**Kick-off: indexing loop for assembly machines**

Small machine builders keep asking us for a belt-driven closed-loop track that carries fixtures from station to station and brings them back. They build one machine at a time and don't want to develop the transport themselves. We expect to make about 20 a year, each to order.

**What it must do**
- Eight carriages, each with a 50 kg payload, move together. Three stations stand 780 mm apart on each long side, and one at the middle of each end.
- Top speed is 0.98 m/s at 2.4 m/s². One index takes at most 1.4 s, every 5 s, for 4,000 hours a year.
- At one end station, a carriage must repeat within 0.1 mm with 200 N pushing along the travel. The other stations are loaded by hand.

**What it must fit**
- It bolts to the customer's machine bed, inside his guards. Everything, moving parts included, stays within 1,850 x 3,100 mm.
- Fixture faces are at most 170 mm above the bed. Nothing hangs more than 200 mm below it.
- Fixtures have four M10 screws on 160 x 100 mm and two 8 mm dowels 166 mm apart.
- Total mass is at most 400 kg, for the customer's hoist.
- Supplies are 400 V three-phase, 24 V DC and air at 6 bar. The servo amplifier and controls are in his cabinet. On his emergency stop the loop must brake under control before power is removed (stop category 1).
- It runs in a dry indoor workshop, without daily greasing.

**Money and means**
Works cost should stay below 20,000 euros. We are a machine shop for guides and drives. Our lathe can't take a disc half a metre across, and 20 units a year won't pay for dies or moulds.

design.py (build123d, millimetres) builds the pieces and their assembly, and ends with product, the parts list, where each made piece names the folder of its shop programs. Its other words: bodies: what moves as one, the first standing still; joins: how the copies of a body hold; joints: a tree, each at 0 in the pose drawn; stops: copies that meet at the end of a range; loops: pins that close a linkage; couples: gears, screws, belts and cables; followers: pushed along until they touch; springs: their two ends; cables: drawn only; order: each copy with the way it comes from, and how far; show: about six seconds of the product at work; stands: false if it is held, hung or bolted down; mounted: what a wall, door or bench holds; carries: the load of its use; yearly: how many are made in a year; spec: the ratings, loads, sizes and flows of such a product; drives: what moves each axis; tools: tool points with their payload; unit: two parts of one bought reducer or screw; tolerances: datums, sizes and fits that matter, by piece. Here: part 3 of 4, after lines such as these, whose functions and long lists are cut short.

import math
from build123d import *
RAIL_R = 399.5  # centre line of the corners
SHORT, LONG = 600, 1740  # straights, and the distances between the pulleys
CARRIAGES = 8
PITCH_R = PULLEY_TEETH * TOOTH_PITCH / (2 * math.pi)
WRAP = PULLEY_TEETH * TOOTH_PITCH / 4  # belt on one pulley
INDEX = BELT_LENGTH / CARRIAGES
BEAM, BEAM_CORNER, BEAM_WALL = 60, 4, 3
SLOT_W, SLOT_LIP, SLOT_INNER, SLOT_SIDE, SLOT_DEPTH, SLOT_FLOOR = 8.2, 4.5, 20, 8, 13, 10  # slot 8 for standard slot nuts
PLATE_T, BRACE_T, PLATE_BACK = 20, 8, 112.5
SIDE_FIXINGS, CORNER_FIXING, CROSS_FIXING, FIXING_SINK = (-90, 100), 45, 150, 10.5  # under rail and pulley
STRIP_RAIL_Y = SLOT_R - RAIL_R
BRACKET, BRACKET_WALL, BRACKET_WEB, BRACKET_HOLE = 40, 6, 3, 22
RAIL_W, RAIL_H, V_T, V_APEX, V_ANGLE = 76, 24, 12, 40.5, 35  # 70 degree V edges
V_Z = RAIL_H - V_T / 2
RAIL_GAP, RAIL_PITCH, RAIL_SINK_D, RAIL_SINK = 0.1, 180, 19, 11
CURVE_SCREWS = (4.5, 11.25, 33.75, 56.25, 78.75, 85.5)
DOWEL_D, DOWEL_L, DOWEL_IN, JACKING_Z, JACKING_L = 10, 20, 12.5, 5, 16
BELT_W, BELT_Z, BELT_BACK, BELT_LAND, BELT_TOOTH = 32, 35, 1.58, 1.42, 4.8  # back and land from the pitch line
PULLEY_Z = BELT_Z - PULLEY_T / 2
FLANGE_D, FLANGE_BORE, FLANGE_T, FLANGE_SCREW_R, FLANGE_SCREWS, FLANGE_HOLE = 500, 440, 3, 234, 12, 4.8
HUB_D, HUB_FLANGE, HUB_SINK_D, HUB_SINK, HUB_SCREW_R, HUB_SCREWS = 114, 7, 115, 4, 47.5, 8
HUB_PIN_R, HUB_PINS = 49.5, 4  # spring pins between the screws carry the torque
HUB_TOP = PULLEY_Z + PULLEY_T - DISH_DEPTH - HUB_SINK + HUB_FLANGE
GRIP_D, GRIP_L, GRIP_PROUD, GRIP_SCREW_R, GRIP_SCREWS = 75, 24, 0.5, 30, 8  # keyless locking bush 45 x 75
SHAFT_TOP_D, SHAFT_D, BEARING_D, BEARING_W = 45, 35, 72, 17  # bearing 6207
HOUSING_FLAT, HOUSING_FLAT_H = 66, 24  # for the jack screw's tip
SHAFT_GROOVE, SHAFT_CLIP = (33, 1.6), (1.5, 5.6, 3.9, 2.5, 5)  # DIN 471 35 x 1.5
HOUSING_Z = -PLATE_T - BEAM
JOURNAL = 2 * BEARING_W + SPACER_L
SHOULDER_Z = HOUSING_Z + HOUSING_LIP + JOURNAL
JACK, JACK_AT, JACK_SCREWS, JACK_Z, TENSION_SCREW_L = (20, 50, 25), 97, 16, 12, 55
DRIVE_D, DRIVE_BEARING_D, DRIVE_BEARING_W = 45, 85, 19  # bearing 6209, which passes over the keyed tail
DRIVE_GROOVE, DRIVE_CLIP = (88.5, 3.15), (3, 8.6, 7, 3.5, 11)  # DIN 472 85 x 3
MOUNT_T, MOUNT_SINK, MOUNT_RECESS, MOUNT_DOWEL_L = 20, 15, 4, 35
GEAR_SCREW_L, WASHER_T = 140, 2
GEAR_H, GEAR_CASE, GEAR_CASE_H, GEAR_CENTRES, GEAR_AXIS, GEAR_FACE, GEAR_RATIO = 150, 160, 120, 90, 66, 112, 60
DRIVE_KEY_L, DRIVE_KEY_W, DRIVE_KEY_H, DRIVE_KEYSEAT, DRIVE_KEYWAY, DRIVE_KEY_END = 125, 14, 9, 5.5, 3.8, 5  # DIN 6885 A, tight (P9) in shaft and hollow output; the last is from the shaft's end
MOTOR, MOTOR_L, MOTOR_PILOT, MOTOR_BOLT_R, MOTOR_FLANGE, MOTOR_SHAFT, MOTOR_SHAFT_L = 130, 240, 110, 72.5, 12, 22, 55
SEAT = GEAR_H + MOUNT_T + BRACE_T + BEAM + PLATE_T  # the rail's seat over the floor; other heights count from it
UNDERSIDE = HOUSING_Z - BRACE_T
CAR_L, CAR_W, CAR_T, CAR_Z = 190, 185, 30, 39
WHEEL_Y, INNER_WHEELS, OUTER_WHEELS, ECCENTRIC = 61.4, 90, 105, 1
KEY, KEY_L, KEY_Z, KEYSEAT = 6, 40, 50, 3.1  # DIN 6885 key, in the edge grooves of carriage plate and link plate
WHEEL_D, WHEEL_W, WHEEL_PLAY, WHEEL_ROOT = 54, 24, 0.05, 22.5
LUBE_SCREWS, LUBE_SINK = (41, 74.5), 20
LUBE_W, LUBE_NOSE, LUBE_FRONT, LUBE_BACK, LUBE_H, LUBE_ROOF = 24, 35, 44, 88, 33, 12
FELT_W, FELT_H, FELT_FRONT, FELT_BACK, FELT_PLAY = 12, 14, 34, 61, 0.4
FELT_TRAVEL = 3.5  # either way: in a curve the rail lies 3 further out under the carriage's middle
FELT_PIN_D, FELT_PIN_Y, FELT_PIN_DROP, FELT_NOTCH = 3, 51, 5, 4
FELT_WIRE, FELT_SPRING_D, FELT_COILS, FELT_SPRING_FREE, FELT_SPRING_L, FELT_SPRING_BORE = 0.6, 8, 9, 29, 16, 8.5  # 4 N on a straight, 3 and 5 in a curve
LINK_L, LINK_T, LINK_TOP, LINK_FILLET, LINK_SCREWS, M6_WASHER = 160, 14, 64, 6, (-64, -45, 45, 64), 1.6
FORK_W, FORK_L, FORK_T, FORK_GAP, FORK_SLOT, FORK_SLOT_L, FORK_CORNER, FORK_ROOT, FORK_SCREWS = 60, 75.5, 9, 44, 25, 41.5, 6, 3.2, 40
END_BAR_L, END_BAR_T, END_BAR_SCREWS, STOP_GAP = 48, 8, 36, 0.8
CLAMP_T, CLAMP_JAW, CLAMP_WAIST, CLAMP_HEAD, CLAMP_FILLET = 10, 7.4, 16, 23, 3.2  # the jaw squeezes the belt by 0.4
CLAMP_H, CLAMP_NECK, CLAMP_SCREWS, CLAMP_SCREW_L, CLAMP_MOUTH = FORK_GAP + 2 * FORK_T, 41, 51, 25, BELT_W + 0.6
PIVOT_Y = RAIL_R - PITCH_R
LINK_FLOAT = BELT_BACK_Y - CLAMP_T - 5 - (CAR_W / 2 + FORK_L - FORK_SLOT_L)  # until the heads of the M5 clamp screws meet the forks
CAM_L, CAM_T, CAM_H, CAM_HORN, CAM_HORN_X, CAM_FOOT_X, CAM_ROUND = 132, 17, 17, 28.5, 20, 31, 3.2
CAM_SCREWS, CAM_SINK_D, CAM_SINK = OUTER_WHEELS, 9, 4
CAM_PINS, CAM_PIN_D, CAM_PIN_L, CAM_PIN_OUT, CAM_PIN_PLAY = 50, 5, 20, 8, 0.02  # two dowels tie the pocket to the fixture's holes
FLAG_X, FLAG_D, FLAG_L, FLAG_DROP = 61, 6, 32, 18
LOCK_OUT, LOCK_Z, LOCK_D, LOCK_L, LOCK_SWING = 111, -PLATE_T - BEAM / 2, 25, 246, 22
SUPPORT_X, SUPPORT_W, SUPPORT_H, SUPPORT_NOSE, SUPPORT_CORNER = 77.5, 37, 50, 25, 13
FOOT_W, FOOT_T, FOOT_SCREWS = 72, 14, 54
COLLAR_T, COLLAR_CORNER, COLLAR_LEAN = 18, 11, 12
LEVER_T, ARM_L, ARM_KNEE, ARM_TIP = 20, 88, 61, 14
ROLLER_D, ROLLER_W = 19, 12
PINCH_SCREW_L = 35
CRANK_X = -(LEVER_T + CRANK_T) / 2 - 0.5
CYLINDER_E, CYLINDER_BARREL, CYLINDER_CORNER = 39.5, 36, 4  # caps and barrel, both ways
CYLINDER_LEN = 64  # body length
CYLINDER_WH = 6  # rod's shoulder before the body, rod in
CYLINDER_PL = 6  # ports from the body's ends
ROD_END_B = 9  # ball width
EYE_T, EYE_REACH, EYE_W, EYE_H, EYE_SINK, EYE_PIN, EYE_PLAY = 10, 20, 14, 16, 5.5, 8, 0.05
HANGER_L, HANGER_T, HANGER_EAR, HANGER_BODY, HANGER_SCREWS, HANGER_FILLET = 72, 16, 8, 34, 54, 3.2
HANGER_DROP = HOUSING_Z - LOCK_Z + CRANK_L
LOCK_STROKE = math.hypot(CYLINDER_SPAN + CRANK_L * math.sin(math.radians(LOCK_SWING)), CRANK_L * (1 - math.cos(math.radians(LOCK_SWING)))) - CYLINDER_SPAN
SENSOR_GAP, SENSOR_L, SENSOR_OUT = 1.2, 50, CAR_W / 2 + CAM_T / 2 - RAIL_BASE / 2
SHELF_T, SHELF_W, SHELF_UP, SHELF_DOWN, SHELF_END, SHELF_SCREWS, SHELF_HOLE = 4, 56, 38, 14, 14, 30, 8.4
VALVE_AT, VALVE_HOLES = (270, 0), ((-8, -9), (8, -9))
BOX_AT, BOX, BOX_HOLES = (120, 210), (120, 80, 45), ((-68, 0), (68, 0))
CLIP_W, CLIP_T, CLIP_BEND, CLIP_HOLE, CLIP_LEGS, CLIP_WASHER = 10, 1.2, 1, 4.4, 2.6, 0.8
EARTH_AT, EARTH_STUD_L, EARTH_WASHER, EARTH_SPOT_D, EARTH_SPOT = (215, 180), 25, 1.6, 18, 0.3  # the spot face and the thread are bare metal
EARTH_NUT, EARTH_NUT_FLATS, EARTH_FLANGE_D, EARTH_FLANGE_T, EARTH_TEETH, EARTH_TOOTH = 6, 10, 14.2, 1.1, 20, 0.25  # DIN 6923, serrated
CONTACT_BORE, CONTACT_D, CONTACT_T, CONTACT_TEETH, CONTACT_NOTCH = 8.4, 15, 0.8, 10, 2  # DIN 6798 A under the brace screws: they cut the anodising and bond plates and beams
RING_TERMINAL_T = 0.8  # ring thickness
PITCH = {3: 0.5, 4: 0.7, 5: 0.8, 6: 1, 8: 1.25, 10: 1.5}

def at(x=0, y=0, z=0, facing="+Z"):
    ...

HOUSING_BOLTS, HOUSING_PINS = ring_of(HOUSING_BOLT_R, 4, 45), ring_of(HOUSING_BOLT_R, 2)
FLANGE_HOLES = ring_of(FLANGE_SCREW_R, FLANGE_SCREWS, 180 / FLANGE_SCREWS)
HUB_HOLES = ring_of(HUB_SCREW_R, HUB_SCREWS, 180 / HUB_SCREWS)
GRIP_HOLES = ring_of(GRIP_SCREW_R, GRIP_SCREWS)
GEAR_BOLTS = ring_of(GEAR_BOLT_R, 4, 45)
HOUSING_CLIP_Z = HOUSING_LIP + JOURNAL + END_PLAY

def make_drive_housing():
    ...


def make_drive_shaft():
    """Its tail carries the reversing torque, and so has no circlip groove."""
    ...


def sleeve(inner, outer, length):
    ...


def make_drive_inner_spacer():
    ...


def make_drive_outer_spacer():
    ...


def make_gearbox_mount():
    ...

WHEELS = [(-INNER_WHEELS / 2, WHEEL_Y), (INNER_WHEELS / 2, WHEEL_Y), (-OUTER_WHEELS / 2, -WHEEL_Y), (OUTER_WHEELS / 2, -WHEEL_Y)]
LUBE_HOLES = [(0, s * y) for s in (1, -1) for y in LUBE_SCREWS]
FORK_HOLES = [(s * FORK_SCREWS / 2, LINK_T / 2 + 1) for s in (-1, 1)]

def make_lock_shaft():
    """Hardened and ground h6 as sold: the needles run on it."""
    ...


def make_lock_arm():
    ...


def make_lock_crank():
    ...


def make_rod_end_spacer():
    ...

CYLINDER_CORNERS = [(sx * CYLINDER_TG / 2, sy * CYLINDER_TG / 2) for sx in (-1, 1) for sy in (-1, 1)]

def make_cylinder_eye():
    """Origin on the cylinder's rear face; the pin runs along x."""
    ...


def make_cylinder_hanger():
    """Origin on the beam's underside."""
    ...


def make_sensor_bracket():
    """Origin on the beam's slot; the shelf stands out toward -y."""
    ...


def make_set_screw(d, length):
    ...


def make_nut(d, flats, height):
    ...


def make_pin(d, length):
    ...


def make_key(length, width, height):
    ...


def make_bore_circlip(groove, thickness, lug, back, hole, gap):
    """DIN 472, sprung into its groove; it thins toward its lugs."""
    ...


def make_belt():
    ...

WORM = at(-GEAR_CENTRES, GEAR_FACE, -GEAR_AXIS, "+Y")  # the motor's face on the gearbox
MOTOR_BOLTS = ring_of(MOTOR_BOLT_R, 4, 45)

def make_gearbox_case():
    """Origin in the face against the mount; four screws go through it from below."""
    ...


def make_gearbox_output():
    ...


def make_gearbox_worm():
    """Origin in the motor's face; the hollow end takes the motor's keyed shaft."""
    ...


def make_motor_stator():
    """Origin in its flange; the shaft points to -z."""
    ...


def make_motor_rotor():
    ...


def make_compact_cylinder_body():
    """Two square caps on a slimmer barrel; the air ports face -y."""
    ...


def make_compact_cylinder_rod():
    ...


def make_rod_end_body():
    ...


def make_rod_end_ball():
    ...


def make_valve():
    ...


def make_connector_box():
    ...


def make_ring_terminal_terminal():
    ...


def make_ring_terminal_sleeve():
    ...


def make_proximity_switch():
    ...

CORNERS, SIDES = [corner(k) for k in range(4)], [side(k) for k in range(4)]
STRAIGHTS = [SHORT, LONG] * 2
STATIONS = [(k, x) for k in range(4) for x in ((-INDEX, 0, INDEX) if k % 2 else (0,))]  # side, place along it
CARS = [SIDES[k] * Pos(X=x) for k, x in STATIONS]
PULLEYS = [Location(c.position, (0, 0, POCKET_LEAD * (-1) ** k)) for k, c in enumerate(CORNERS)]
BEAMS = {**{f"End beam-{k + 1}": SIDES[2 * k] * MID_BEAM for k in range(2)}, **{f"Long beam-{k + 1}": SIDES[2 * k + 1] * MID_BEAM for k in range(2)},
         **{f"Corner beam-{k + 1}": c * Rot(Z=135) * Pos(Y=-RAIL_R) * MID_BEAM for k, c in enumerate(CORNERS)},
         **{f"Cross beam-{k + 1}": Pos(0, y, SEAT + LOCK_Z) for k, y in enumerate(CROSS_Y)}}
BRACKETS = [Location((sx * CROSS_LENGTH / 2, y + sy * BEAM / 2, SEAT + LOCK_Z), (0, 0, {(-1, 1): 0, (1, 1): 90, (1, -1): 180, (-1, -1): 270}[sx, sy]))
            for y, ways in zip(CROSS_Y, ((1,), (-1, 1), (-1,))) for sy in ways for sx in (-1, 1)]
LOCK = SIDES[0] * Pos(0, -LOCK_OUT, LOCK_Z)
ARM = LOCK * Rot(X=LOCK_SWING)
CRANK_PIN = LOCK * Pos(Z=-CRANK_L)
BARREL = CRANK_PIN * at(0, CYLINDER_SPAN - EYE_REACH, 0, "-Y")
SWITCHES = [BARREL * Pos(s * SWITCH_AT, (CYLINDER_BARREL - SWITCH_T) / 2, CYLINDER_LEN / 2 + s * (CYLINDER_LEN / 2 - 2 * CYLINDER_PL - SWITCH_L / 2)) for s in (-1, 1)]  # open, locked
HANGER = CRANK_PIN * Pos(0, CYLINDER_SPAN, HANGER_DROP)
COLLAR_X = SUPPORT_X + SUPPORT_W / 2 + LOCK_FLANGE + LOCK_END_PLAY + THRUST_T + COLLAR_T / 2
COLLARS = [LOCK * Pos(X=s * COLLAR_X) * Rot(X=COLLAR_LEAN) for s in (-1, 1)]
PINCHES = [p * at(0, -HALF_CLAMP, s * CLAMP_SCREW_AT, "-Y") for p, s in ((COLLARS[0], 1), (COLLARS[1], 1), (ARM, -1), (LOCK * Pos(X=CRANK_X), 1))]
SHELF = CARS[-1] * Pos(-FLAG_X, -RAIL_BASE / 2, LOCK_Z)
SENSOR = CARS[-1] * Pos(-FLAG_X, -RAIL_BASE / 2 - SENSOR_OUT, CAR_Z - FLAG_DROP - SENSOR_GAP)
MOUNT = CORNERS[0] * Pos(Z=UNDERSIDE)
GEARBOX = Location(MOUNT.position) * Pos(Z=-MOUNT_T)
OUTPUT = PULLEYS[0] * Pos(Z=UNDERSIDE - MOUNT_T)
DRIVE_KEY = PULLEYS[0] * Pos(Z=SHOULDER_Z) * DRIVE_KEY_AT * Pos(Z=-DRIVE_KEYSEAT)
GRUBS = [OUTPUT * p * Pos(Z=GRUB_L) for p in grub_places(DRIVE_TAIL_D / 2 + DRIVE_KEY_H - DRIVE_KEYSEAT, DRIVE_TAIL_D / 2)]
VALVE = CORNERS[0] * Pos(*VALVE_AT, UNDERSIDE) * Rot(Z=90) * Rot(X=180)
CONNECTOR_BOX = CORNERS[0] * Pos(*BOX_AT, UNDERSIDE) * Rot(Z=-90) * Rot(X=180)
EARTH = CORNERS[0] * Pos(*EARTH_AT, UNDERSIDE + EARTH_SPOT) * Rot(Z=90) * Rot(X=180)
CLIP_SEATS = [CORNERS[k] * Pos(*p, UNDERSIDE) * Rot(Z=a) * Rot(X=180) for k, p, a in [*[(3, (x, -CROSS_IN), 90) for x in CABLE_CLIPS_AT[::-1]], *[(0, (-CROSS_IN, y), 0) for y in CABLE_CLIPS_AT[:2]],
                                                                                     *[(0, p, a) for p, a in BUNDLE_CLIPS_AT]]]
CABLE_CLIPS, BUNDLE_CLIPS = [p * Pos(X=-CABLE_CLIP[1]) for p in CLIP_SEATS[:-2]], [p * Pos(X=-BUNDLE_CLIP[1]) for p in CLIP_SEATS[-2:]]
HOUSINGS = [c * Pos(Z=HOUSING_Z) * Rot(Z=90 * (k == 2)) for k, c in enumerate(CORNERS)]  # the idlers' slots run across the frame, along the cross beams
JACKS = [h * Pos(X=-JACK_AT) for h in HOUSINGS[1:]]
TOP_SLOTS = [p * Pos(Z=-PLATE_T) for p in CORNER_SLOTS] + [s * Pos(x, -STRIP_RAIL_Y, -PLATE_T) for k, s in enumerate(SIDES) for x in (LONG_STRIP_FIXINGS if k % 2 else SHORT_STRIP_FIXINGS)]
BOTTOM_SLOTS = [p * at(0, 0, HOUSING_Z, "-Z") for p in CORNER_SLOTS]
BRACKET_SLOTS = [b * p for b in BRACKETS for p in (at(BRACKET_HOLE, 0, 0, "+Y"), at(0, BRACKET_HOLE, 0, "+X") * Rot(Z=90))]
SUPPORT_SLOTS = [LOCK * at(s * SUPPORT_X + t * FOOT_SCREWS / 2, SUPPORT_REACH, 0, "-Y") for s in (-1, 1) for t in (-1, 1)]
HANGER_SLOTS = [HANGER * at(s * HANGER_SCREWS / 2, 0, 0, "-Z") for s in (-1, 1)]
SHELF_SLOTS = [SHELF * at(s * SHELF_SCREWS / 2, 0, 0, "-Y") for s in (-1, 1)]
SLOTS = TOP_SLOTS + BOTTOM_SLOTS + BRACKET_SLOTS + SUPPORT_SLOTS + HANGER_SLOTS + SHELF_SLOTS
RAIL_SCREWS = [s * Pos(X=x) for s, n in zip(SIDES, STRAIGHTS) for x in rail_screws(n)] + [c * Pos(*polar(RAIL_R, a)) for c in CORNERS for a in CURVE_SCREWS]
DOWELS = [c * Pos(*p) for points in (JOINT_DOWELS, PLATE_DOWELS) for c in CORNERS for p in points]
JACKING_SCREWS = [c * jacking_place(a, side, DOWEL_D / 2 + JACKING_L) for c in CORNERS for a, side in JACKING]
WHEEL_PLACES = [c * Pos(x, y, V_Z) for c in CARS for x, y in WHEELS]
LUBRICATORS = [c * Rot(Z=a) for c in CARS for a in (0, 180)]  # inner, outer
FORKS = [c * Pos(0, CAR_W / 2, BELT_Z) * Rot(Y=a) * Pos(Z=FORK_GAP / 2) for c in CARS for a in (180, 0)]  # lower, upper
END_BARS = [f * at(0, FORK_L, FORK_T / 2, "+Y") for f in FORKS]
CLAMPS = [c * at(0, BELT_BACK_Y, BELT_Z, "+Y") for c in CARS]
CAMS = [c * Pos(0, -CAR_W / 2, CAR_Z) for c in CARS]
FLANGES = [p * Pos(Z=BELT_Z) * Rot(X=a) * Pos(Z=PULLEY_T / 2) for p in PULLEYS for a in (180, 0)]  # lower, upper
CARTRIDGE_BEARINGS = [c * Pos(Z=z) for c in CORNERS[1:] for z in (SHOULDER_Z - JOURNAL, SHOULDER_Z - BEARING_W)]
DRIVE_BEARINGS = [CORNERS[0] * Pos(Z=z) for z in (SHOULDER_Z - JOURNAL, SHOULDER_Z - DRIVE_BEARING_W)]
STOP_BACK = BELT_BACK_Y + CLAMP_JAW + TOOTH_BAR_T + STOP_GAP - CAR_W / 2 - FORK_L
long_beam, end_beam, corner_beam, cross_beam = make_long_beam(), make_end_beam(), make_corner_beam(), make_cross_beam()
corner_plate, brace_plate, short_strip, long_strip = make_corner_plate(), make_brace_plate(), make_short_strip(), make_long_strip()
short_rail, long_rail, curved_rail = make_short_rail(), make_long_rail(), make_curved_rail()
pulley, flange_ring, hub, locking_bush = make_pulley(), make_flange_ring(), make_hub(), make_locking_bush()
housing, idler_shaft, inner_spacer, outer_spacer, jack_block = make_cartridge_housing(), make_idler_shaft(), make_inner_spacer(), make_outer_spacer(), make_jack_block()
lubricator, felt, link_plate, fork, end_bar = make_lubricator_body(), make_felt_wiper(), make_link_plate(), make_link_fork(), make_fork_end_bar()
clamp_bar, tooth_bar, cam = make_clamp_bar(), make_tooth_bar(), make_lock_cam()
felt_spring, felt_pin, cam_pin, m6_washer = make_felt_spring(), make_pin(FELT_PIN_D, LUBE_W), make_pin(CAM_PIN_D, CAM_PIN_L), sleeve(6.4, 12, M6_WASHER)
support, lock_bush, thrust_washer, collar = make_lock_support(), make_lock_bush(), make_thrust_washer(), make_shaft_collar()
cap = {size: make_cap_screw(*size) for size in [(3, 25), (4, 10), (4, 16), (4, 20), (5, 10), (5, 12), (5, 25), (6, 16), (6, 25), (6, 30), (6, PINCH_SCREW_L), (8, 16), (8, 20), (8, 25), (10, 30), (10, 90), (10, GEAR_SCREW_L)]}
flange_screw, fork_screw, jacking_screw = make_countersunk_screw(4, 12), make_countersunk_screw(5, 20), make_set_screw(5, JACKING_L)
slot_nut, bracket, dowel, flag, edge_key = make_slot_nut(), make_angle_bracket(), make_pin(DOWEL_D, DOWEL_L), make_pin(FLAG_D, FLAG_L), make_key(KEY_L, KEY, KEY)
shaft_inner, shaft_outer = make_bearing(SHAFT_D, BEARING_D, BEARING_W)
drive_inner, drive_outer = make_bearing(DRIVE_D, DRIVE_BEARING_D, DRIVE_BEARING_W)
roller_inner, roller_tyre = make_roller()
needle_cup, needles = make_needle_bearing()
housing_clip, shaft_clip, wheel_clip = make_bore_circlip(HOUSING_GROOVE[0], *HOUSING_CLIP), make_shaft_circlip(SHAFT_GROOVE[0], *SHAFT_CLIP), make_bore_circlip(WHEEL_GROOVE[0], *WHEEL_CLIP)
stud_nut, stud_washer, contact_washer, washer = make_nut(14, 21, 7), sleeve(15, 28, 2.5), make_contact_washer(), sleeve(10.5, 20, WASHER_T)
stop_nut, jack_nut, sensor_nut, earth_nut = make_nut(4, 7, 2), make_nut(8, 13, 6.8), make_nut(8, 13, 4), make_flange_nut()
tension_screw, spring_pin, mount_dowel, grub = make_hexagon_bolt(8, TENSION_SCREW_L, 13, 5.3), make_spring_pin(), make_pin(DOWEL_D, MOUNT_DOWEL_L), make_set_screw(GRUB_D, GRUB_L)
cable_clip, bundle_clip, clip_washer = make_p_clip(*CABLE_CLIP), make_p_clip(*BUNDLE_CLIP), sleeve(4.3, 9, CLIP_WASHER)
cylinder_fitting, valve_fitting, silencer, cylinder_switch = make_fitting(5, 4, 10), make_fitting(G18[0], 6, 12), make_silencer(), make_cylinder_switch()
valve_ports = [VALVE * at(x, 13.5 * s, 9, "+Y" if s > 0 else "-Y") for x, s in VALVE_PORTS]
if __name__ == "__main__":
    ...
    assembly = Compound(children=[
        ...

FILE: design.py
        *[p * at(0, FELT_BACK, V_Z, "+Y") * felt_spring for p in LUBRICATORS],  # Felt spring
        *[p * at(-LUBE_W / 2, FELT_PIN_Y, V_Z - FELT_PIN_DROP, "+X") * felt_pin for p in LUBRICATORS],  # Felt pin
        *[c * Pos(*p, CAR_Z + CAR_T - LUBE_SINK) * cap[4, 20] for c in CARS for p in LUBE_HOLES],  # Lubricator screw
        *[c * at(0, CAR_W / 2 - KEY / 2, KEY_Z, "+Y") * edge_key for c in CARS],  # Edge key
        *[c * at(s * CAM_PINS / 2, -CAM_PIN_OUT, KEY_Z - CAR_Z, "+Y") * cam_pin for c in CAMS for s in (-1, 1)],  # Cam dowel
        *[c * cam for c in CAMS],  # Lock cam
        *[c * at(s * CAM_SCREWS / 2, CAM_SINK - CAM_T, KEY_Z - CAR_Z, "-Y") * cap[5, 25] for c in CAMS for s in (-1, 1)],  # Cam screw
        *[c * Pos(-FLAG_X, -CAM_T / 2, -FLAG_DROP) * flag for c in CAMS],  # Flag pin
        *[c * Pos(0, CAR_W / 2, BELT_Z) * link_plate for c in CARS],  # Link plate
        *[c * at(x, CAR_W / 2 + LINK_T, KEY_Z, "+Y") * m6_washer for c in CARS for x in LINK_SCREWS],  # Link washer
        *[c * at(x, CAR_W / 2 + LINK_T + M6_WASHER, KEY_Z, "+Y") * cap[6, 30] for c in CARS for x in LINK_SCREWS],  # Link screw
        *[f * fork for f in FORKS],  # Link fork
        *[f * Pos(*p, FORK_T) * fork_screw for f in FORKS for p in FORK_HOLES],  # Fork screw
        *[e * end_bar for e in END_BARS],  # Fork end bar
        *[e * Pos(s * END_BAR_SCREWS / 2, 0, END_BAR_T) * cap[4, 16] for e in END_BARS for s in (-1, 1)],  # End bar screw
        *[e * Pos(Z=STOP_BACK + 16) * cap[4, 16] for e in END_BARS],  # Stop screw
        *[e * Pos(Z=END_BAR_T) * stop_nut for e in END_BARS],  # Stop lock nut
        *[c * clamp_bar for c in CLAMPS],  # Clamp bar
        *[c * at(0, 0, CLAMP_JAW, "-Z") * tooth_bar for c in CLAMPS],  # Tooth bar
        *[c * at(0, s * CLAMP_SCREWS / 2, -CLAMP_T, "-Z") * cap[5, CLAMP_SCREW_L] for c in CLAMPS for s in (-1, 1)],  # Clamp screw

        *[BEAMS[f"End beam-{k}"] * end_beam for k in (1, 2)],  # End beam
        *[BEAMS[f"Long beam-{k}"] * long_beam for k in (1, 2)],  # Long beam
        *[BEAMS[f"Corner beam-{k}"] * corner_beam for k in (1, 2, 3, 4)],  # Corner beam
        *[BEAMS[f"Cross beam-{k}"] * cross_beam for k in (1, 2, 3)],  # Cross beam
        *[p * Pos(Z=-SLOT_LIP) * slot_nut for p in SLOTS],  # Slot nut
        *[p * bracket for p in BRACKETS],  # Angle bracket
        *[p * Pos(Z=BRACKET_WALL) * cap[8, 16] for p in BRACKET_SLOTS],  # Bracket screw
        *[c * corner_plate for c in CORNERS],  # Corner plate
        *[s * Pos(Y=-STRIP_RAIL_Y) * short_strip for s in SIDES[0::2]],  # Short strip
        *[s * Pos(Y=-STRIP_RAIL_Y) * long_strip for s in SIDES[1::2]],  # Long strip
        *[p * Pos(Z=PLATE_T - FIXING_SINK) * cap[8, 20] for p in TOP_SLOTS],  # Plate screw
        *[c * Pos(Z=UNDERSIDE) * brace_plate for c in CORNERS],  # Brace plate
        *[p * Pos(Z=BRACE_T) * contact_washer for p in BOTTOM_SLOTS],  # Contact washer
        *[p * Pos(Z=BRACE_T + CONTACT_T) * cap[8, 20] for p in BOTTOM_SLOTS],  # Brace screw
        *[p * Pos(Z=-DOWEL_IN) * dowel for p in DOWELS],  # Rail dowel
        *[s * short_rail for s in SIDES[0::2]],  # Short rail
        *[s * long_rail for s in SIDES[1::2]],  # Long rail
        *[c * curved_rail for c in CORNERS],  # Curved rail
        *[p * Pos(Z=RAIL_H - RAIL_SINK) * cap[10, 30] for p in RAIL_SCREWS],  # Rail screw
        *[p * jacking_screw for p in JACKING_SCREWS],  # Jacking screw

        HOUSINGS[0] * make_drive_housing(),  # Drive housing-1
        *[p * drive_outer for p in DRIVE_BEARINGS],  # Drive bearing outer ring
        *[p * drive_inner for p in DRIVE_BEARINGS],  # Drive bearing inner ring
        DRIVE_BEARINGS[0] * Pos(Z=DRIVE_BEARING_W) * make_drive_inner_spacer(),  # Drive inner spacer-1
        DRIVE_BEARINGS[0] * Pos(Z=DRIVE_BEARING_W) * make_drive_outer_spacer(),  # Drive outer spacer-1
        HOUSINGS[0] * Pos(Z=HOUSING_CLIP_Z) * make_bore_circlip(DRIVE_GROOVE[0], *DRIVE_CLIP),  # Drive housing circlip-1
        *[h * housing for h in HOUSINGS[1:]],  # Cartridge housing
        *[p * shaft_outer for p in CARTRIDGE_BEARINGS],  # Shaft bearing outer ring
        *[p * shaft_inner for p in CARTRIDGE_BEARINGS],  # Shaft bearing inner ring
        *[c * Pos(Z=SHOULDER_Z - JOURNAL + BEARING_W) * inner_spacer for c in CORNERS[1:]],  # Inner spacer
        *[c * Pos(Z=SHOULDER_Z - JOURNAL + BEARING_W) * outer_spacer for c in CORNERS[1:]],  # Outer spacer
        *[c * Pos(Z=HOUSING_Z + HOUSING_CLIP_Z) * housing_clip for c in CORNERS[1:]],  # Housing circlip
        *[c * Pos(Z=SHOULDER_Z - JOURNAL - SHAFT_CLIP[0]) * shaft_clip for c in CORNERS[1:]],  # Shaft circlip
        PULLEYS[0] * Pos(Z=SHOULDER_Z) * make_drive_shaft(),  # Drive shaft-1
        *[p * Pos(Z=SHOULDER_Z) * idler_shaft for p in PULLEYS[1:]],  # Idler shaft
        *[c * at(*p, UNDERSIDE - (WASHER_T if k else MOUNT_T - MOUNT_SINK), "-Z") * cap[10, 90] for k, c in enumerate(CORNERS) for p in HOUSING_BOLTS],  # Housing bolt
        *[c * at(*p, UNDERSIDE, "-Z") * washer for c in CORNERS[1:] for p in HOUSING_BOLTS],  # Housing washer
        *[j * jack_block for j in JACKS],  # Jack block
        *[j * at(0, s * JACK_SCREWS, -BRACE_T, "-Z") * cap[8, 20] for j in JACKS for s in (-1, 1)],  # Jack block screw
        *[j * at(JACK_AT - HOUSING_FLAT - TENSION_SCREW_L, 0, JACK_Z, "-X") * tension_screw for j in JACKS],  # Tension screw
        *[j * at(-JACK[0] / 2, 0, JACK_Z, "-X") * jack_nut for j in JACKS],  # Tension lock nut

        *[p * Pos(Z=PULLEY_Z) * pulley for p in PULLEYS],  # Pulley
        *[f * flange_ring for f in FLANGES],  # Flange ring
        *[f * Pos(*p, FLANGE_T) * flange_screw for f in FLANGES for p in FLANGE_HOLES],  # Flange screw
        *[p * Pos(Z=HUB_TOP) * hub for p in PULLEYS],  # Hub
        *[p * Pos(*h, HUB_TOP) * cap[6, 16] for p in PULLEYS for h in HUB_HOLES],  # Hub screw

        *[p * Rot(Z=360 * k / HUB_PINS) * Pos(HUB_PIN_R, 0, HUB_TOP) * spring_pin for p in PULLEYS for k in range(HUB_PINS)],  # Hub pin
        *[p * Pos(Z=HUB_TOP + GRIP_PROUD) * locking_bush for p in PULLEYS],  # Locking bush
        *[p * Pos(*h, HUB_TOP + GRIP_PROUD) * cap[8, 20] for p in PULLEYS for h in GRIP_HOLES],  # Locking bush screw
        Pos(Z=SEAT + BELT_Z) * make_belt(),  # Belt-1

        *[LOCK * Pos(X=s * SUPPORT_X) * support for s in (-1, 1)],  # Lock support
        *[p * Pos(Z=FOOT_T) * cap[8, 25] for p in SUPPORT_SLOTS],  # Support screw
        *[LOCK * at(s * SUPPORT_X, 0, 0, "+X") * needle_cup for s in (-1, 1)],  # Needle bearing cup
        *[LOCK * at(s * SUPPORT_X, 0, 0, "+X") * needles for s in (-1, 1)],  # Needle cage
        *[LOCK * at(s * SUPPORT_X + t * SUPPORT_W / 2, 0, 0, way) * lock_bush for s in (-1, 1) for t, way in ((-1, "-X"), (1, "+X"))],  # Lock bush
        LOCK * at(facing="+X") * make_lock_shaft(),  # Lock shaft-1
        *[LOCK * at(s * (COLLAR_X - COLLAR_T / 2), 0, 0, way) * thrust_washer for s, way in ((-1, "+X"), (1, "-X"))],  # Thrust washer
        *[c * collar for c in COLLARS],  # Shaft collar
        ARM * make_lock_arm(),  # Lock arm-1
        LOCK * Pos(X=CRANK_X) * make_lock_crank(),  # Lock crank-1
        *[p * m6_washer for p in PINCHES[2:]],  # Pinch washer
        *[p * Pos(Z=M6_WASHER * (k > 1)) * cap[6, PINCH_SCREW_L] for k, p in enumerate(PINCHES)],  # Pinch screw
        ARM * Pos(Z=ARM_L) * roller_inner,  # Roller inner ring-1
        ARM * Pos(Z=ARM_L) * roller_tyre,  # Lock roller-1
        ARM * Pos(Z=ARM_L + ROLLER_W) * cap[6, 25],  # Roller screw-1
        CRANK_PIN * at(-ROD_END_B / 2, 0, 0, "-X") * make_rod_end_spacer(),  # Rod end spacer-1
        CRANK_PIN * at(facing="-Y") * Rot(Z=90) * make_rod_end_ball(),  # Rod end ball-1
        CRANK_PIN * at(facing="-Y") * Rot(Z=90) * make_rod_end_body(),  # Rod end body-1
        CRANK_PIN * at(ROD_END_B / 2, 0, 0, "+X") * cap[6, 30],  # Crank pin screw-1
        BARREL * Pos(Z=CYLINDER_LEN + CYLINDER_WH) * make_nut(6, 10, 3),  # Rod lock nut-1
        BARREL * Rot(Z=-90) * make_compact_cylinder_body(),  # Air cylinder body-1
        BARREL * make_compact_cylinder_rod(),  # Air cylinder rod-1
        BARREL * Rot(X=180) * make_cylinder_eye(),  # Cylinder eye-1
        *[BARREL * at(*p, EYE_SINK - EYE_T, "-Z") * cap[5, 12] for p in CYLINDER_CORNERS],  # Eye screw
        *[BARREL * at(-CYLINDER_E / 2, 0, z, "-X") * cylinder_fitting for z in (CYLINDER_PL, CYLINDER_LEN - CYLINDER_PL)],  # Cylinder fitting
        *[p * cylinder_switch for p in SWITCHES],  # Cylinder switch
        HANGER * make_cylinder_hanger(),  # Cylinder hanger-1
        *[p * Pos(Z=HANGER_EAR) * cap[8, 20] for p in HANGER_SLOTS],  # Hanger screw
        HANGER * at(-16, 0, -HANGER_DROP, "+X") * make_pin(EYE_PIN, 32),  # Eye pin-1

        MOUNT * make_gearbox_mount(),  # Gearbox mount-1
        *[MOUNT * Pos(*p, MOUNT_RECESS - MOUNT_T) * mount_dowel for p in HOUSING_PINS],  # Mount dowel
        *[GEARBOX * at(*p, -GEAR_CASE_H, "-Z") * washer for p in GEAR_BOLTS],  # Gearbox washer
        *[GEARBOX * at(*p, -GEAR_CASE_H - WASHER_T, "-Z") * cap[10, GEAR_SCREW_L] for p in GEAR_BOLTS],  # Gearbox screw
        GEARBOX * make_gearbox_case(),  # Gearbox case-1
        OUTPUT * make_gearbox_output(),  # Gearbox output-1
        GEARBOX * WORM * make_gearbox_worm(),  # Gearbox worm-1
        DRIVE_KEY * make_key(DRIVE_KEY_L, DRIVE_KEY_W, DRIVE_KEY_H),  # Drive key-1
        *[p * grub for p in GRUBS],  # Output set screw
        GEARBOX * WORM * make_motor_stator(),  # Servo motor stator-1
        GEARBOX * WORM * make_motor_rotor(),  # Servo motor rotor-1
        *[GEARBOX * WORM * Pos(*p, MOTOR_FLANGE) * cap[8, 25] for p in MOTOR_BOLTS],  # Motor screw
        SHELF * make_sensor_bracket(),  # Sensor bracket-1
        *[p * Pos(Z=SHELF_T) * cap[8, 16] for p in SHELF_SLOTS],  # Sensor bracket screw
        SENSOR * make_proximity_switch(),  # Home sensor-1
        *[SHELF * Pos(0, -SENSOR_OUT, z) * sensor_nut for z in (SHELF_UP - SHELF_T - 4, SHELF_UP)],  # Sensor nut
        VALVE * make_valve(),  # Solenoid valve-1
        *[VALVE * Pos(*p, 18) * cap[3, 25] for p in VALVE_HOLES],  # Valve screw
        *[p * valve_fitting for p in valve_ports[:3]],  # Valve fitting
        *[p * silencer for p in valve_ports[3:]],  # Silencer
        CONNECTOR_BOX * make_connector_box(),  # Connector box-1
        *[CONNECTOR_BOX * Pos(*p, 4) * cap[5, 10] for p in BOX_HOLES],  # Box screw
        *[p * cable_clip for p in CABLE_CLIPS],  # Cable clip
        *[p * bundle_clip for p in BUNDLE_CLIPS],  # Bundle clip
        *[p * Pos(Z=CLIP_LEGS) * clip_washer for p in CLIP_SEATS],  # Clip washer
        *[p * Pos(Z=CLIP_LEGS + CLIP_WASHER) * cap[4, 10] for p in CLIP_SEATS],  # Clip screw
        EARTH * Pos(Z=EARTH_STUD_L + EARTH_SPOT - BRACE_T) * make_set_screw(6, EARTH_STUD_L),  # Earth stud-1
        *[EARTH * Pos(Z=z) * earth_nut for z in (0, EARTH_NUT + RING_TERMINAL_T + EARTH_WASHER)],  # Earth nut
        EARTH * Pos(Z=EARTH_NUT) * make_ring_terminal_terminal(),  # Earth terminal-1
        EARTH * Pos(Z=EARTH_NUT) * make_ring_terminal_sleeve(),  # Earth terminal sleeve-1
        EARTH * Pos(Z=EARTH_NUT + RING_TERMINAL_T) * sleeve(6.4, 12, EARTH_WASHER),  # Earth washer-1
    ])


# ---------------------------------------------------------------- product
def copies(name, count, batch=0):
    """The names of one batch of count copies."""
    return [f"{name}-{batch * count + k + 1}" for k in range(count)]


def spot(place, x=0, y=0, z=0):
    return [round(v, 4) for v in (place * Pos(x, y, z)).position]


def way(place, x=0, y=0, z=1):
    return [round(v, 6) for v in (place * Pos(x, y, z)).position - place.position]


def put(names, source=(0, 0, 1), travel=120):
    return {"put": names, "from": list(source), "travel": travel}


def put_along_axes(name, places, travel=50, first=0):
    """One step for all copies that come from the same side."""
    sides = {}
    for k, place in enumerate(places):
        sides.setdefault(tuple(way(place)), []).append(f"{name}-{first + k + 1}")
    return [put(names, source, travel) for source, names in sides.items()]


def group(name, steps, source=(0, 0, 1), travel=150):
    return [{"group": name, "steps": steps}, put([f"@{name}"], source, travel)]


BELOW, FRONT, BACK, RIGHT, LEFT = (0, 0, -1), (0, -1, 0), (0, 1, 0), (1, 0, 0), (-1, 0, 0)


def beam_steps(name, place):
    local = [place.inverse() * slot for slot in SLOTS]
    nuts = [f"Slot nut-{k + 1}" for k, p in enumerate(local) if math.hypot(p.position.Y, p.position.Z) < BEAM / 2 + 1 and abs(way(p, 1, 0, 0)[0]) > 0.99]
    return group(name, [put([name]), put(nuts, way(place, 1, 0, 0), {"L": 2150, "E": 1000}.get(name[0], 1350 if "Cross" in name else 400))], travel=80)


def fork_steps(k):
    inward = way(END_BARS[k])
    return [put([f"Fork end bar-{k + 1}"], inward, 30), put(copies("End bar screw", 2, k), inward, 30), put([f"Stop lock nut-{k + 1}"], inward, 30), put([f"Stop screw-{k + 1}"], inward, 30)]


def carriage_steps(n):
    (k, x), inward, outward = STATIONS[n], way(CARS[n], 0, 1, 0), way(CARS[n], 0, -1, 0)
    steps = [put(copies("V wheel", 4, n)), put(copies("Wheel bearing outer ring", 4, n) + copies("Wheel bearing inner ring", 4, n), travel=30), put(copies("Wheel circlip", 4, n), travel=20),
             put(copies("Wheel stud", 4, n), BELOW, 60), put(copies("Concentric bush", 2, n) + copies("Eccentric bush", 2, n), travel=40), put([f"Carriage plate-{n + 1}"], travel=40),
             put(copies("Stud washer", 4, n), travel=30), put(copies("Stud nut", 4, n), travel=30)]
    for m, source in ((2 * n + 1, outward), (2 * n + 2, inward)):
        steps += group(f"lubricator {m}", [put([f"Lubricator body-{m}"]), put([f"Felt spring-{m}"], source, 50), put([f"Felt wiper-{m}"], source, 30),
                                           put([f"Felt pin-{m}"], way(LUBRICATORS[m - 1], 1, 0, 0), 30)], BELOW, 50)
    steps += [put(copies("Lubricator screw", 4, n), travel=50), put([f"Edge key-{n + 1}"], inward, 20), put(copies("Cam dowel", 2, n), outward, 20),
              put([f"Lock cam-{n + 1}"], outward, 30), put(copies("Cam screw", 2, n), outward, 40), put([f"Flag pin-{n + 1}"], BELOW, 30),
              put([f"Link plate-{n + 1}"], inward, 30), put(copies("Link washer", 4, n), inward, 20), put(copies("Link screw", 4, n), inward, 40),
              put([f"Link fork-{2 * n + 1}"], BELOW, 30), put(copies("Fork screw", 2, 2 * n), BELOW, 30), *fork_steps(2 * n)]
    end = -1 if x < 0 else 1  # it runs onto its straight from the nearer open end
    run = way(CARS[n], end * (STRAIGHTS[k] / 2 + CAR_L / 2 + 10) - x, 0, 0)
    return [{"group": f"carriage {n + 1}", "steps": steps}, {"put": [f"@carriage {n + 1}"], "path": [run, [0, 0, 120]]}]


SHAFTS = ["Drive shaft-1", *copies("Idler shaft", 3)]
INNER_RINGS, OUTER_RINGS = (copies(f"Drive bearing {ring} ring", 2) + copies(f"Shaft bearing {ring} ring", 6) for ring in ("inner", "outer"))  # lower, upper
INNER_SPACERS, OUTER_SPACERS = ["Drive inner spacer-1", *copies("Inner spacer", 3)], ["Drive outer spacer-1", *copies("Outer spacer", 3)]
CARTRIDGES, CARTRIDGE_CLIPS = ["Drive housing-1", *copies("Cartridge housing", 3)], ["Drive housing circlip-1", *copies("Housing circlip", 3)]


def cartridge_steps(k):
    lower, upper = ([OUTER_RINGS[m], INNER_RINGS[m]] for m in (2 * k, 2 * k + 1))
    return group(f"cartridge {k + 1}", [put([SHAFTS[k]]), put(upper, BELOW, 260), put([INNER_SPACERS[k], OUTER_SPACERS[k]], BELOW, 260), put(lower, BELOW, 220),
                                        *[put([f"Shaft circlip-{k}"], BELOW, 20)] * (k > 0), put([CARTRIDGES[k]], BELOW, 280), put([CARTRIDGE_CLIPS[k]], travel=60)], BELOW)


def pulley_steps(k):
    return group(f"pulley {k + 1}", [put([f"Pulley-{k + 1}"]), put([f"Flange ring-{2 * k + 1}"], BELOW, 20), put(copies("Flange screw", FLANGE_SCREWS, 2 * k), BELOW, 20),
                                     put([f"Hub-{k + 1}"], travel=50), put(copies("Hub pin", HUB_PINS, k), travel=30), put(copies("Hub screw", HUB_SCREWS, k), travel=30)], travel=80)


ORDER = [step for name, place in BEAMS.items() for step in beam_steps(name, place)]
ORDER += [put(copies("Angle bracket", len(BRACKETS)), travel=70), *put_along_axes("Bracket screw", BRACKET_SLOTS, 70),
          put(copies("Corner plate", 4), travel=30), put(copies("Short strip", 2) + copies("Long strip", 2), travel=30), put(copies("Plate screw", len(TOP_SLOTS)), travel=40),
          put(copies("Rail dowel", 8), travel=20), put(copies("Short rail", 2) + copies("Long rail", 2), travel=30), put(copies("Rail screw", len(RAIL_SCREWS))[:-4 * len(CURVE_SCREWS)], travel=50)]
for n in (2, 6, 1, 3, 5, 7, 0, 4):
    ORDER += carriage_steps(n)
ORDER += [put(copies("Rail dowel", len(DOWELS))[8:], travel=20),
          *[{"put": [f"Curved rail-{k + 1}"], "path": [[0, 0, 9], way(c, 30, 30, 9), way(c, 30, 30, 90)]} for k, c in enumerate(CORNERS)],
          put(copies("Rail screw", len(RAIL_SCREWS))[-4 * len(CURVE_SCREWS):], travel=50), *put_along_axes("Jacking screw", JACKING_SCREWS, 40)]
for k in range(4):
    ORDER += cartridge_steps(k)
ORDER += [put(copies("Jack block", len(JACKS)), BELOW, 40), put(copies("Brace plate", 4), BELOW, 200), put(copies("Contact washer", len(BOTTOM_SLOTS)), BELOW, 30),
          put(copies("Brace screw", len(BOTTOM_SLOTS)) + copies("Jack block screw", 2 * len(JACKS)), BELOW, 30),
          *[put([f"{name}-{k + 1}"], way(j, -1, 0, 0), 60) for name in ("Tension lock nut", "Tension screw") for k, j in enumerate(JACKS)],
          put(copies("Cable clip", len(CABLE_CLIPS)) + copies("Bundle clip", 2), BELOW, 200), *[put(copies(name, len(CLIP_SEATS)), BELOW, 200) for name in ("Clip washer", "Clip screw")],
          *group("mount", [put(["Gearbox mount-1"]), put(copies("Mount dowel", 2), travel=40)], BELOW, 200),
          put(copies("Housing washer", 12), BELOW, 30), put(copies("Housing bolt", 16), BELOW, 110), put(["Drive key-1"], way(DRIVE_KEY), 20),
          *group("gear motor", [put(["Gearbox case-1", "Gearbox output-1", "Gearbox worm-1"]), put(["Servo motor stator-1", "Servo motor rotor-1"], BACK, 80), put(copies("Motor screw", 4), BACK, 250)], BELOW, 200),
          put(copies("Gearbox washer", 4), BELOW, 40), put(copies("Gearbox screw", 4), BELOW, 150), *put_along_axes("Output set screw", GRUBS, 20)]
for k in range(4):
    ORDER += pulley_steps(k)
ORDER += [put(copies("Locking bush", 4), travel=50), put(copies("Locking bush screw", 4 * GRIP_SCREWS), travel=40),
          *group("belt", [put(["Belt-1"]), *put_along_axes("Clamp bar", [c * Rot(X=180) for c in CLAMPS], 30), *put_along_axes("Tooth bar", CLAMPS, 30),
                          *put_along_axes("Clamp screw", [c * Rot(X=180) for c in CLAMPS for _ in range(2)], 30)], travel=90),
          put(copies("Flange ring", 8)[1::2], travel=30), put([name for k in range(4) for name in copies("Flange screw", FLANGE_SCREWS, 2 * k + 1)], travel=30)]
for n in range(CARRIAGES):
    ORDER += group(f"upper fork {n + 1}", [put([f"Link fork-{2 * n + 2}"]), *fork_steps(2 * n + 1)], travel=30)
ORDER += [put([name for n in range(CARRIAGES) for name in copies("Fork screw", 2, 2 * n + 1)], travel=30)]
for k in range(2):
    ORDER += group(f"support {k + 1}", [put([f"Lock support-{k + 1}"]), put([f"Needle bearing cup-{k + 1}", f"Needle cage-{k + 1}"], LEFT, 50),
                                        put([f"Lock bush-{2 * k + 1}"], LEFT, 40), put([f"Lock bush-{2 * k + 2}"], RIGHT, 40)], FRONT)
ORDER += [put(copies("Support screw", 4), FRONT, 26),
          *group("arm", [put(["Lock arm-1"]), put(["Roller inner ring-1", "Lock roller-1"], way(ARM), 20), put(["Roller screw-1"], way(ARM), 40)], FRONT), put(["Lock crank-1"], FRONT),
          put(["Lock shaft-1"], RIGHT, 260), put(["Thrust washer-1"], LEFT, 40), put(["Thrust washer-2"], RIGHT, 40), put(["Shaft collar-1"], LEFT, 40), put(["Shaft collar-2"], RIGHT, 40),
          *put_along_axes("Pinch washer", PINCHES[2:], 20), *put_along_axes("Pinch screw", PINCHES, 45),
          *group("cylinder", [put(["Air cylinder body-1", "Air cylinder rod-1"]), put(["Cylinder eye-1"], (0, 1, 0), 30), put(copies("Eye screw", 4), (0, 1, 0), 40),
                              put(["Rod lock nut-1"], FRONT, 20), put(["Rod end body-1", "Rod end ball-1"], FRONT, 30), put(copies("Cylinder fitting", 2), LEFT, 20), put(copies("Cylinder switch", 2), travel=20),
                              put(["Cylinder hanger-1"], travel=50), put(["Eye pin-1"], RIGHT, 60)], BELOW, 100),
          put(copies("Hanger screw", 2), BELOW, 70), put(["Rod end spacer-1"], BELOW, 40), put(["Crank pin screw-1"], RIGHT, 50),
          put(["Sensor bracket-1"], LEFT), put(copies("Sensor bracket screw", 2), LEFT, 30), put(["Sensor nut-2"], LEFT, 40), put(["Sensor nut-1"], BELOW, 60), put(["Home sensor-1"], BELOW, 90),
          *group("valve", [put(["Solenoid valve-1"]), put(copies("Valve fitting", 2), FRONT, 20), put(["Valve fitting-3", *copies("Silencer", 2)], BACK, 20)], BELOW, 40), put(copies("Valve screw", 2), BELOW, 40),
          put(["Connector box-1"], BELOW, 80), put(copies("Box screw", 2), BELOW, 70),
          *[put(names, BELOW, 30) for names in (["Earth stud-1"], ["Earth nut-1"], ["Earth terminal-1", "Earth terminal sleeve-1"], ["Earth washer-1"], ["Earth nut-2"])]]

CARRIAGE_PIECES = {"Carriage plate": 1, "Wheel bearing inner ring": 4, "Wheel stud": 4, "Concentric bush": 2, "Eccentric bush": 2, "Stud washer": 4, "Stud nut": 4, "Lubricator body": 2, "Felt spring": 2,
                   "Felt pin": 2, "Lubricator screw": 4, "Edge key": 1, "Cam dowel": 2, "Lock cam": 1, "Cam screw": 2, "Flag pin": 1, "Link plate": 1, "Link washer": 4, "Link screw": 4,
                   "Link fork": 2, "Fork screw": 4, "Fork end bar": 2, "End bar screw": 4, "Stop screw": 2, "Stop lock nut": 2}
CLAMP_PIECES = {"Clamp bar": 1, "Tooth bar": 1, "Clamp screw": 2}
WHEEL_PIECES = {"V wheel": 1, "Wheel bearing outer ring": 1, "Wheel circlip": 1}
PULLEY_PIECES = {"Pulley": 1, "Flange ring": 2, "Flange screw": 2 * FLANGE_SCREWS, "Hub": 1, "Hub screw": HUB_SCREWS, "Hub pin": HUB_PINS, "Locking bush": 1, "Locking bush screw": GRIP_SCREWS}
PULLEY_NAMES = ["drive pulley", "far right idler", "far left idler", "near left idler"]


def batch_of(pieces, batch):
    return [name for piece, count in pieces.items() for name in copies(piece, count, batch)]


BODIES = {"frame": ["Long beam-1"], **{name: [SHAFTS[k], *batch_of(PULLEY_PIECES, k), *INNER_RINGS[2 * k:2 * k + 2], INNER_SPACERS[k], *[f"Shaft circlip-{k}"] * (k > 0)] for k, name in enumerate(PULLEY_NAMES)},
          "motor rotor": ["Servo motor rotor-1", "Gearbox worm-1"],
          "lock": ["Lock shaft-1", "Lock arm-1", "Lock crank-1", "Roller inner ring-1", "Roller screw-1", "Rod end spacer-1", "Rod end ball-1", "Crank pin screw-1",
                   *batch_of({"Shaft collar": 2, "Thrust washer": 2, "Pinch washer": 2, "Pinch screw": 4}, 0)],
          "lock roller": ["Lock roller-1"],
          "lock cylinder": ["Air cylinder body-1", "Cylinder eye-1", *batch_of({"Eye screw": 4, "Cylinder fitting": 2, "Cylinder switch": 2}, 0)],
          "piston rod": ["Air cylinder rod-1", "Rod lock nut-1", "Rod end body-1"]}
BODIES["drive pulley"] += ["Gearbox output-1", "Drive key-1", *copies("Output set screw", 2)]
X_AXIS, Z_AXIS = [1, 0, 0], [0, 0, 1]
JOINTS = [*[{"name": name, "type": "hinge", "on": "frame", "moves": name, "at": spot(c), "axis": Z_AXIS} for name, c in zip(PULLEY_NAMES, CORNERS)],
          {"name": "motor rotor", "type": "hinge", "on": "frame", "moves": "motor rotor", "at": spot(GEARBOX * WORM), "axis": [0, 1, 0]},
          {"name": "lock stroke", "type": "slide", "on": "lock cylinder", "moves": "piston rod", "at": spot(BARREL, z=CYLINDER_LEN), "axis": way(BARREL), "range": [0, LOCK_STROKE]},
          {"name": "cylinder swing", "type": "hinge", "on": "frame", "moves": "lock cylinder", "at": spot(HANGER, z=-HANGER_DROP), "axis": X_AXIS, "range": [-3, 1]},
          {"name": "lock shaft", "type": "hinge", "on": "frame", "moves": "lock", "at": spot(LOCK), "axis": X_AXIS, "range": [-LOCK_SWING, 0]},
          {"name": "lock roller", "type": "hinge", "on": "lock", "moves": "lock roller", "at": spot(ARM, z=ARM_L + ROLLER_W / 2), "axis": way(ARM)}]

FOLLOWERS, SPRINGS = [], []
for n, ((k, x), car) in enumerate(zip(STATIONS, CARS)):
    BODIES[f"belt clamp {n + 1}"], BODIES[f"carriage {n + 1}"] = batch_of(CLAMP_PIECES, n), batch_of(CARRIAGE_PIECES, n)
    JOINTS += [{"name": f"travel {n + 1}", "type": "turn-slide", "on": "frame", "moves": f"belt clamp {n + 1}", "at": spot(car, 0, RAIL_R, BELT_Z), "axis": way(car, 1, 0, 0), "about": Z_AXIS,
                "range": {"slide": [-STRAIGHTS[k] / 2 - x, STRAIGHTS[k] / 2 - x], "turn": [-90, 0] if x < 0 else [0, 90]}},
               {"name": f"link float {n + 1}", "type": "turn-slide", "on": f"belt clamp {n + 1}", "moves": f"carriage {n + 1}", "at": spot(car, 0, PIVOT_Y, BELT_Z), "axis": way(car, 0, 1, 0), "about": Z_AXIS,
                "range": {"slide": [-STOP_GAP, round(LINK_FLOAT, 1)], "turn": [-2.5, 2.5]}}]
    rails = [f"{'Long' if k % 2 else 'Short'} rail-{k // 2 + 1}", f"Curved rail-{k + 1}", f"Curved rail-{(k - 1) % 4 + 1}"]
    FOLLOWERS += [{"joint": f"link float {n + 1}.{move}", "between": [f"V wheel-{4 * n + m}", *rails], "pushed": True} for move, m in zip(("slide", "turn"), (1, 2) if x < 0 else (2, 1))]  # its two inner wheels
    for m in (2 * n + 1, 2 * n + 2):
        name, place = f"felt {m}", LUBRICATORS[m - 1]
        BODIES[name] = [f"Felt wiper-{m}"]
        JOINTS += [{"name": name, "type": "slide", "on": f"carriage {n + 1}", "moves": name, "at": spot(place, 0, FELT_PIN_Y, V_Z), "axis": way(place, 0, 1, 0), "range": [-FELT_TRAVEL, FELT_TRAVEL]}]
        FOLLOWERS += [{"joint": name, "between": [f"Felt wiper-{m}", *rails], "toward": -1}]
        SPRINGS += [{"copy": f"Felt spring-{m}", "from": [f"carriage {n + 1}", spot(place, 0, FELT_BACK + FELT_SPRING_L, V_Z)], "to": [name, spot(place, 0, FELT_BACK, V_Z)]}]
    for m in range(4 * n, 4 * n + 4):
        BODIES[f"wheel {m + 1}"] = batch_of(WHEEL_PIECES, m)
        JOINTS += [{"name": f"wheel {m + 1}", "type": "hinge", "on": f"carriage {n + 1}", "moves": f"wheel {m + 1}", "at": spot(WHEEL_PLACES[m]), "axis": Z_AXIS}]


def loop_pose(travel):
    """All carriages, when the belt has gone that far from the station."""
    pose = {}
    for n, (k, x) in enumerate(STATIONS):
        half = STRAIGHTS[k] / 2
        run = max(-half, min(half, x + travel))
        turn, shift, yaw = (x + travel - run) / PITCH_R, 0, 0
        for _ in range(30):  # the front pair and the rear pair of wheels each centre themselves on the rail
            off = []
            for wx, wy in WHEELS:
                point = complex(run, RAIL_R) + complex(math.cos(turn), math.sin(turn)) * (complex(0, PIVOT_Y + shift - RAIL_R) + complex(math.cos(yaw), math.sin(yaw)) * complex(wx, wy - PIVOT_Y))
                off.append(RAIL_R - math.hypot(max(abs(point.real) - half, 0), max(RAIL_R - point.imag, 0)) - wy)
            rear, front = (off[0] + off[2]) / 2, (off[1] + off[3]) / 2
            shift, yaw = shift - (front + rear) / 2, yaw - (front - rear) / OUTER_WHEELS
        path, link = f"travel {n + 1}", f"link float {n + 1}"
        pose |= {f"{path}.slide": round(run - x, 3), f"{path}.turn": round(math.degrees(turn), 4), f"{link}.slide": round(shift, 3), f"{link}.turn": round(math.degrees(yaw), 4)}
    return pose


SPEED, ACCELERATION, SHOW_STEP, SHOW_SLOW = 980, 2400, 10, 2.5
HANDOVER = LONG / 2 - INDEX + WRAP  # the leading carriage of a long side has rounded its corner


def index_show():
    steps = []
    for k in range(1, round(INDEX / SHOW_STEP) + 1):
        gone = k * SHOW_STEP
        speed = min(SPEED, math.sqrt(2 * ACCELERATION * min(gone - SHOW_STEP / 2, INDEX - gone + SHOW_STEP / 2)))
        spin = {f"wheel {m + 1}": round(math.copysign(math.degrees(gone / WHEEL_ROOT), -WHEELS[m % 4][1])) for m in range(len(WHEEL_PLACES))}
        move = {"drive pulley": math.degrees(gone / PITCH_R), **loop_pose(gone if gone <= HANDOVER else gone - INDEX), **spin}
        steps.append({"move": move, "seconds": round(SHOW_SLOW * SHOW_STEP / speed, 3), "steady": True})
        if gone == HANDOVER:
            steps.append({"move": loop_pose(gone - INDEX), "seconds": 0})
    return steps


def made(name, material, finish, **more):
    return {name: {"folder": name.lower().replace(" ", "_"), "material": material, "finish": finish, **more}}


def bought(name, what, finish="stainless steel", **more):
    return {name: {"bought": what, "finish": finish, **more}}


def thread(d, start, end, male=False, pitch=None):
    return {"male": male, "d": d, "pitch": pitch or PITCH[d], "from": list(start), "to": list(end)}


def thread_at(place, d, depth, pitch=None):
    return thread(d, spot(place), spot(place, z=-depth), pitch=pitch)


ALU, PROFILE, STEEL, BALL_STEEL, STAINLESS = "aluminium 6061-T6", "aluminium 6063-T6", "steel C45", "bearing steel 100Cr6", "stainless steel 303"
ANODISED, BLACK, ZINC = "anodised aluminium", "blackened steel", "zinc steel"
GEARBOX_NAME = "low-backlash servo worm gearbox 60:1, centres 90, hollow output 45 H7 with keyway 14 and two set screws, 650 N m rated, 1400 peak"
MOTOR_NAME = "servo motor 400 V 2.4 kW, 9.5 N m rated, 28 N m peak, 2400 rpm, with absolute encoder and 24 V brake 10 N m"
CYLINDER_NAME, ROD_END_NAME = "compact air cylinder 25 x 25, inside thread M6", "rod end M6, male, right-hand, bore 6, 6 kN"
SHAFT_BEARING, WHEEL_BEARING, ROLLER_NAME = "ball bearing 6207-2RS, 35 x 72 x 17", "double-row angular contact ball bearing 3202-2RS, 15 x 35 x 15.9", "track roller needle bearing NATR6, 6 x 19 x 12"
DRIVE_BEARING = "ball bearing 6209-2RS, 45 x 85 x 19"
TERMINAL_NAME, NEEDLE_NAME = "crimp ring terminal M6, blue, 1.5-2.5 mm2", "drawn cup needle bearing HK2520, 25 x 32 x 20"
# Screws, studs and nuts on carriages, pulleys, lock and drive go in with medium thread lock, except those that go into acetal.
PIECES = {}
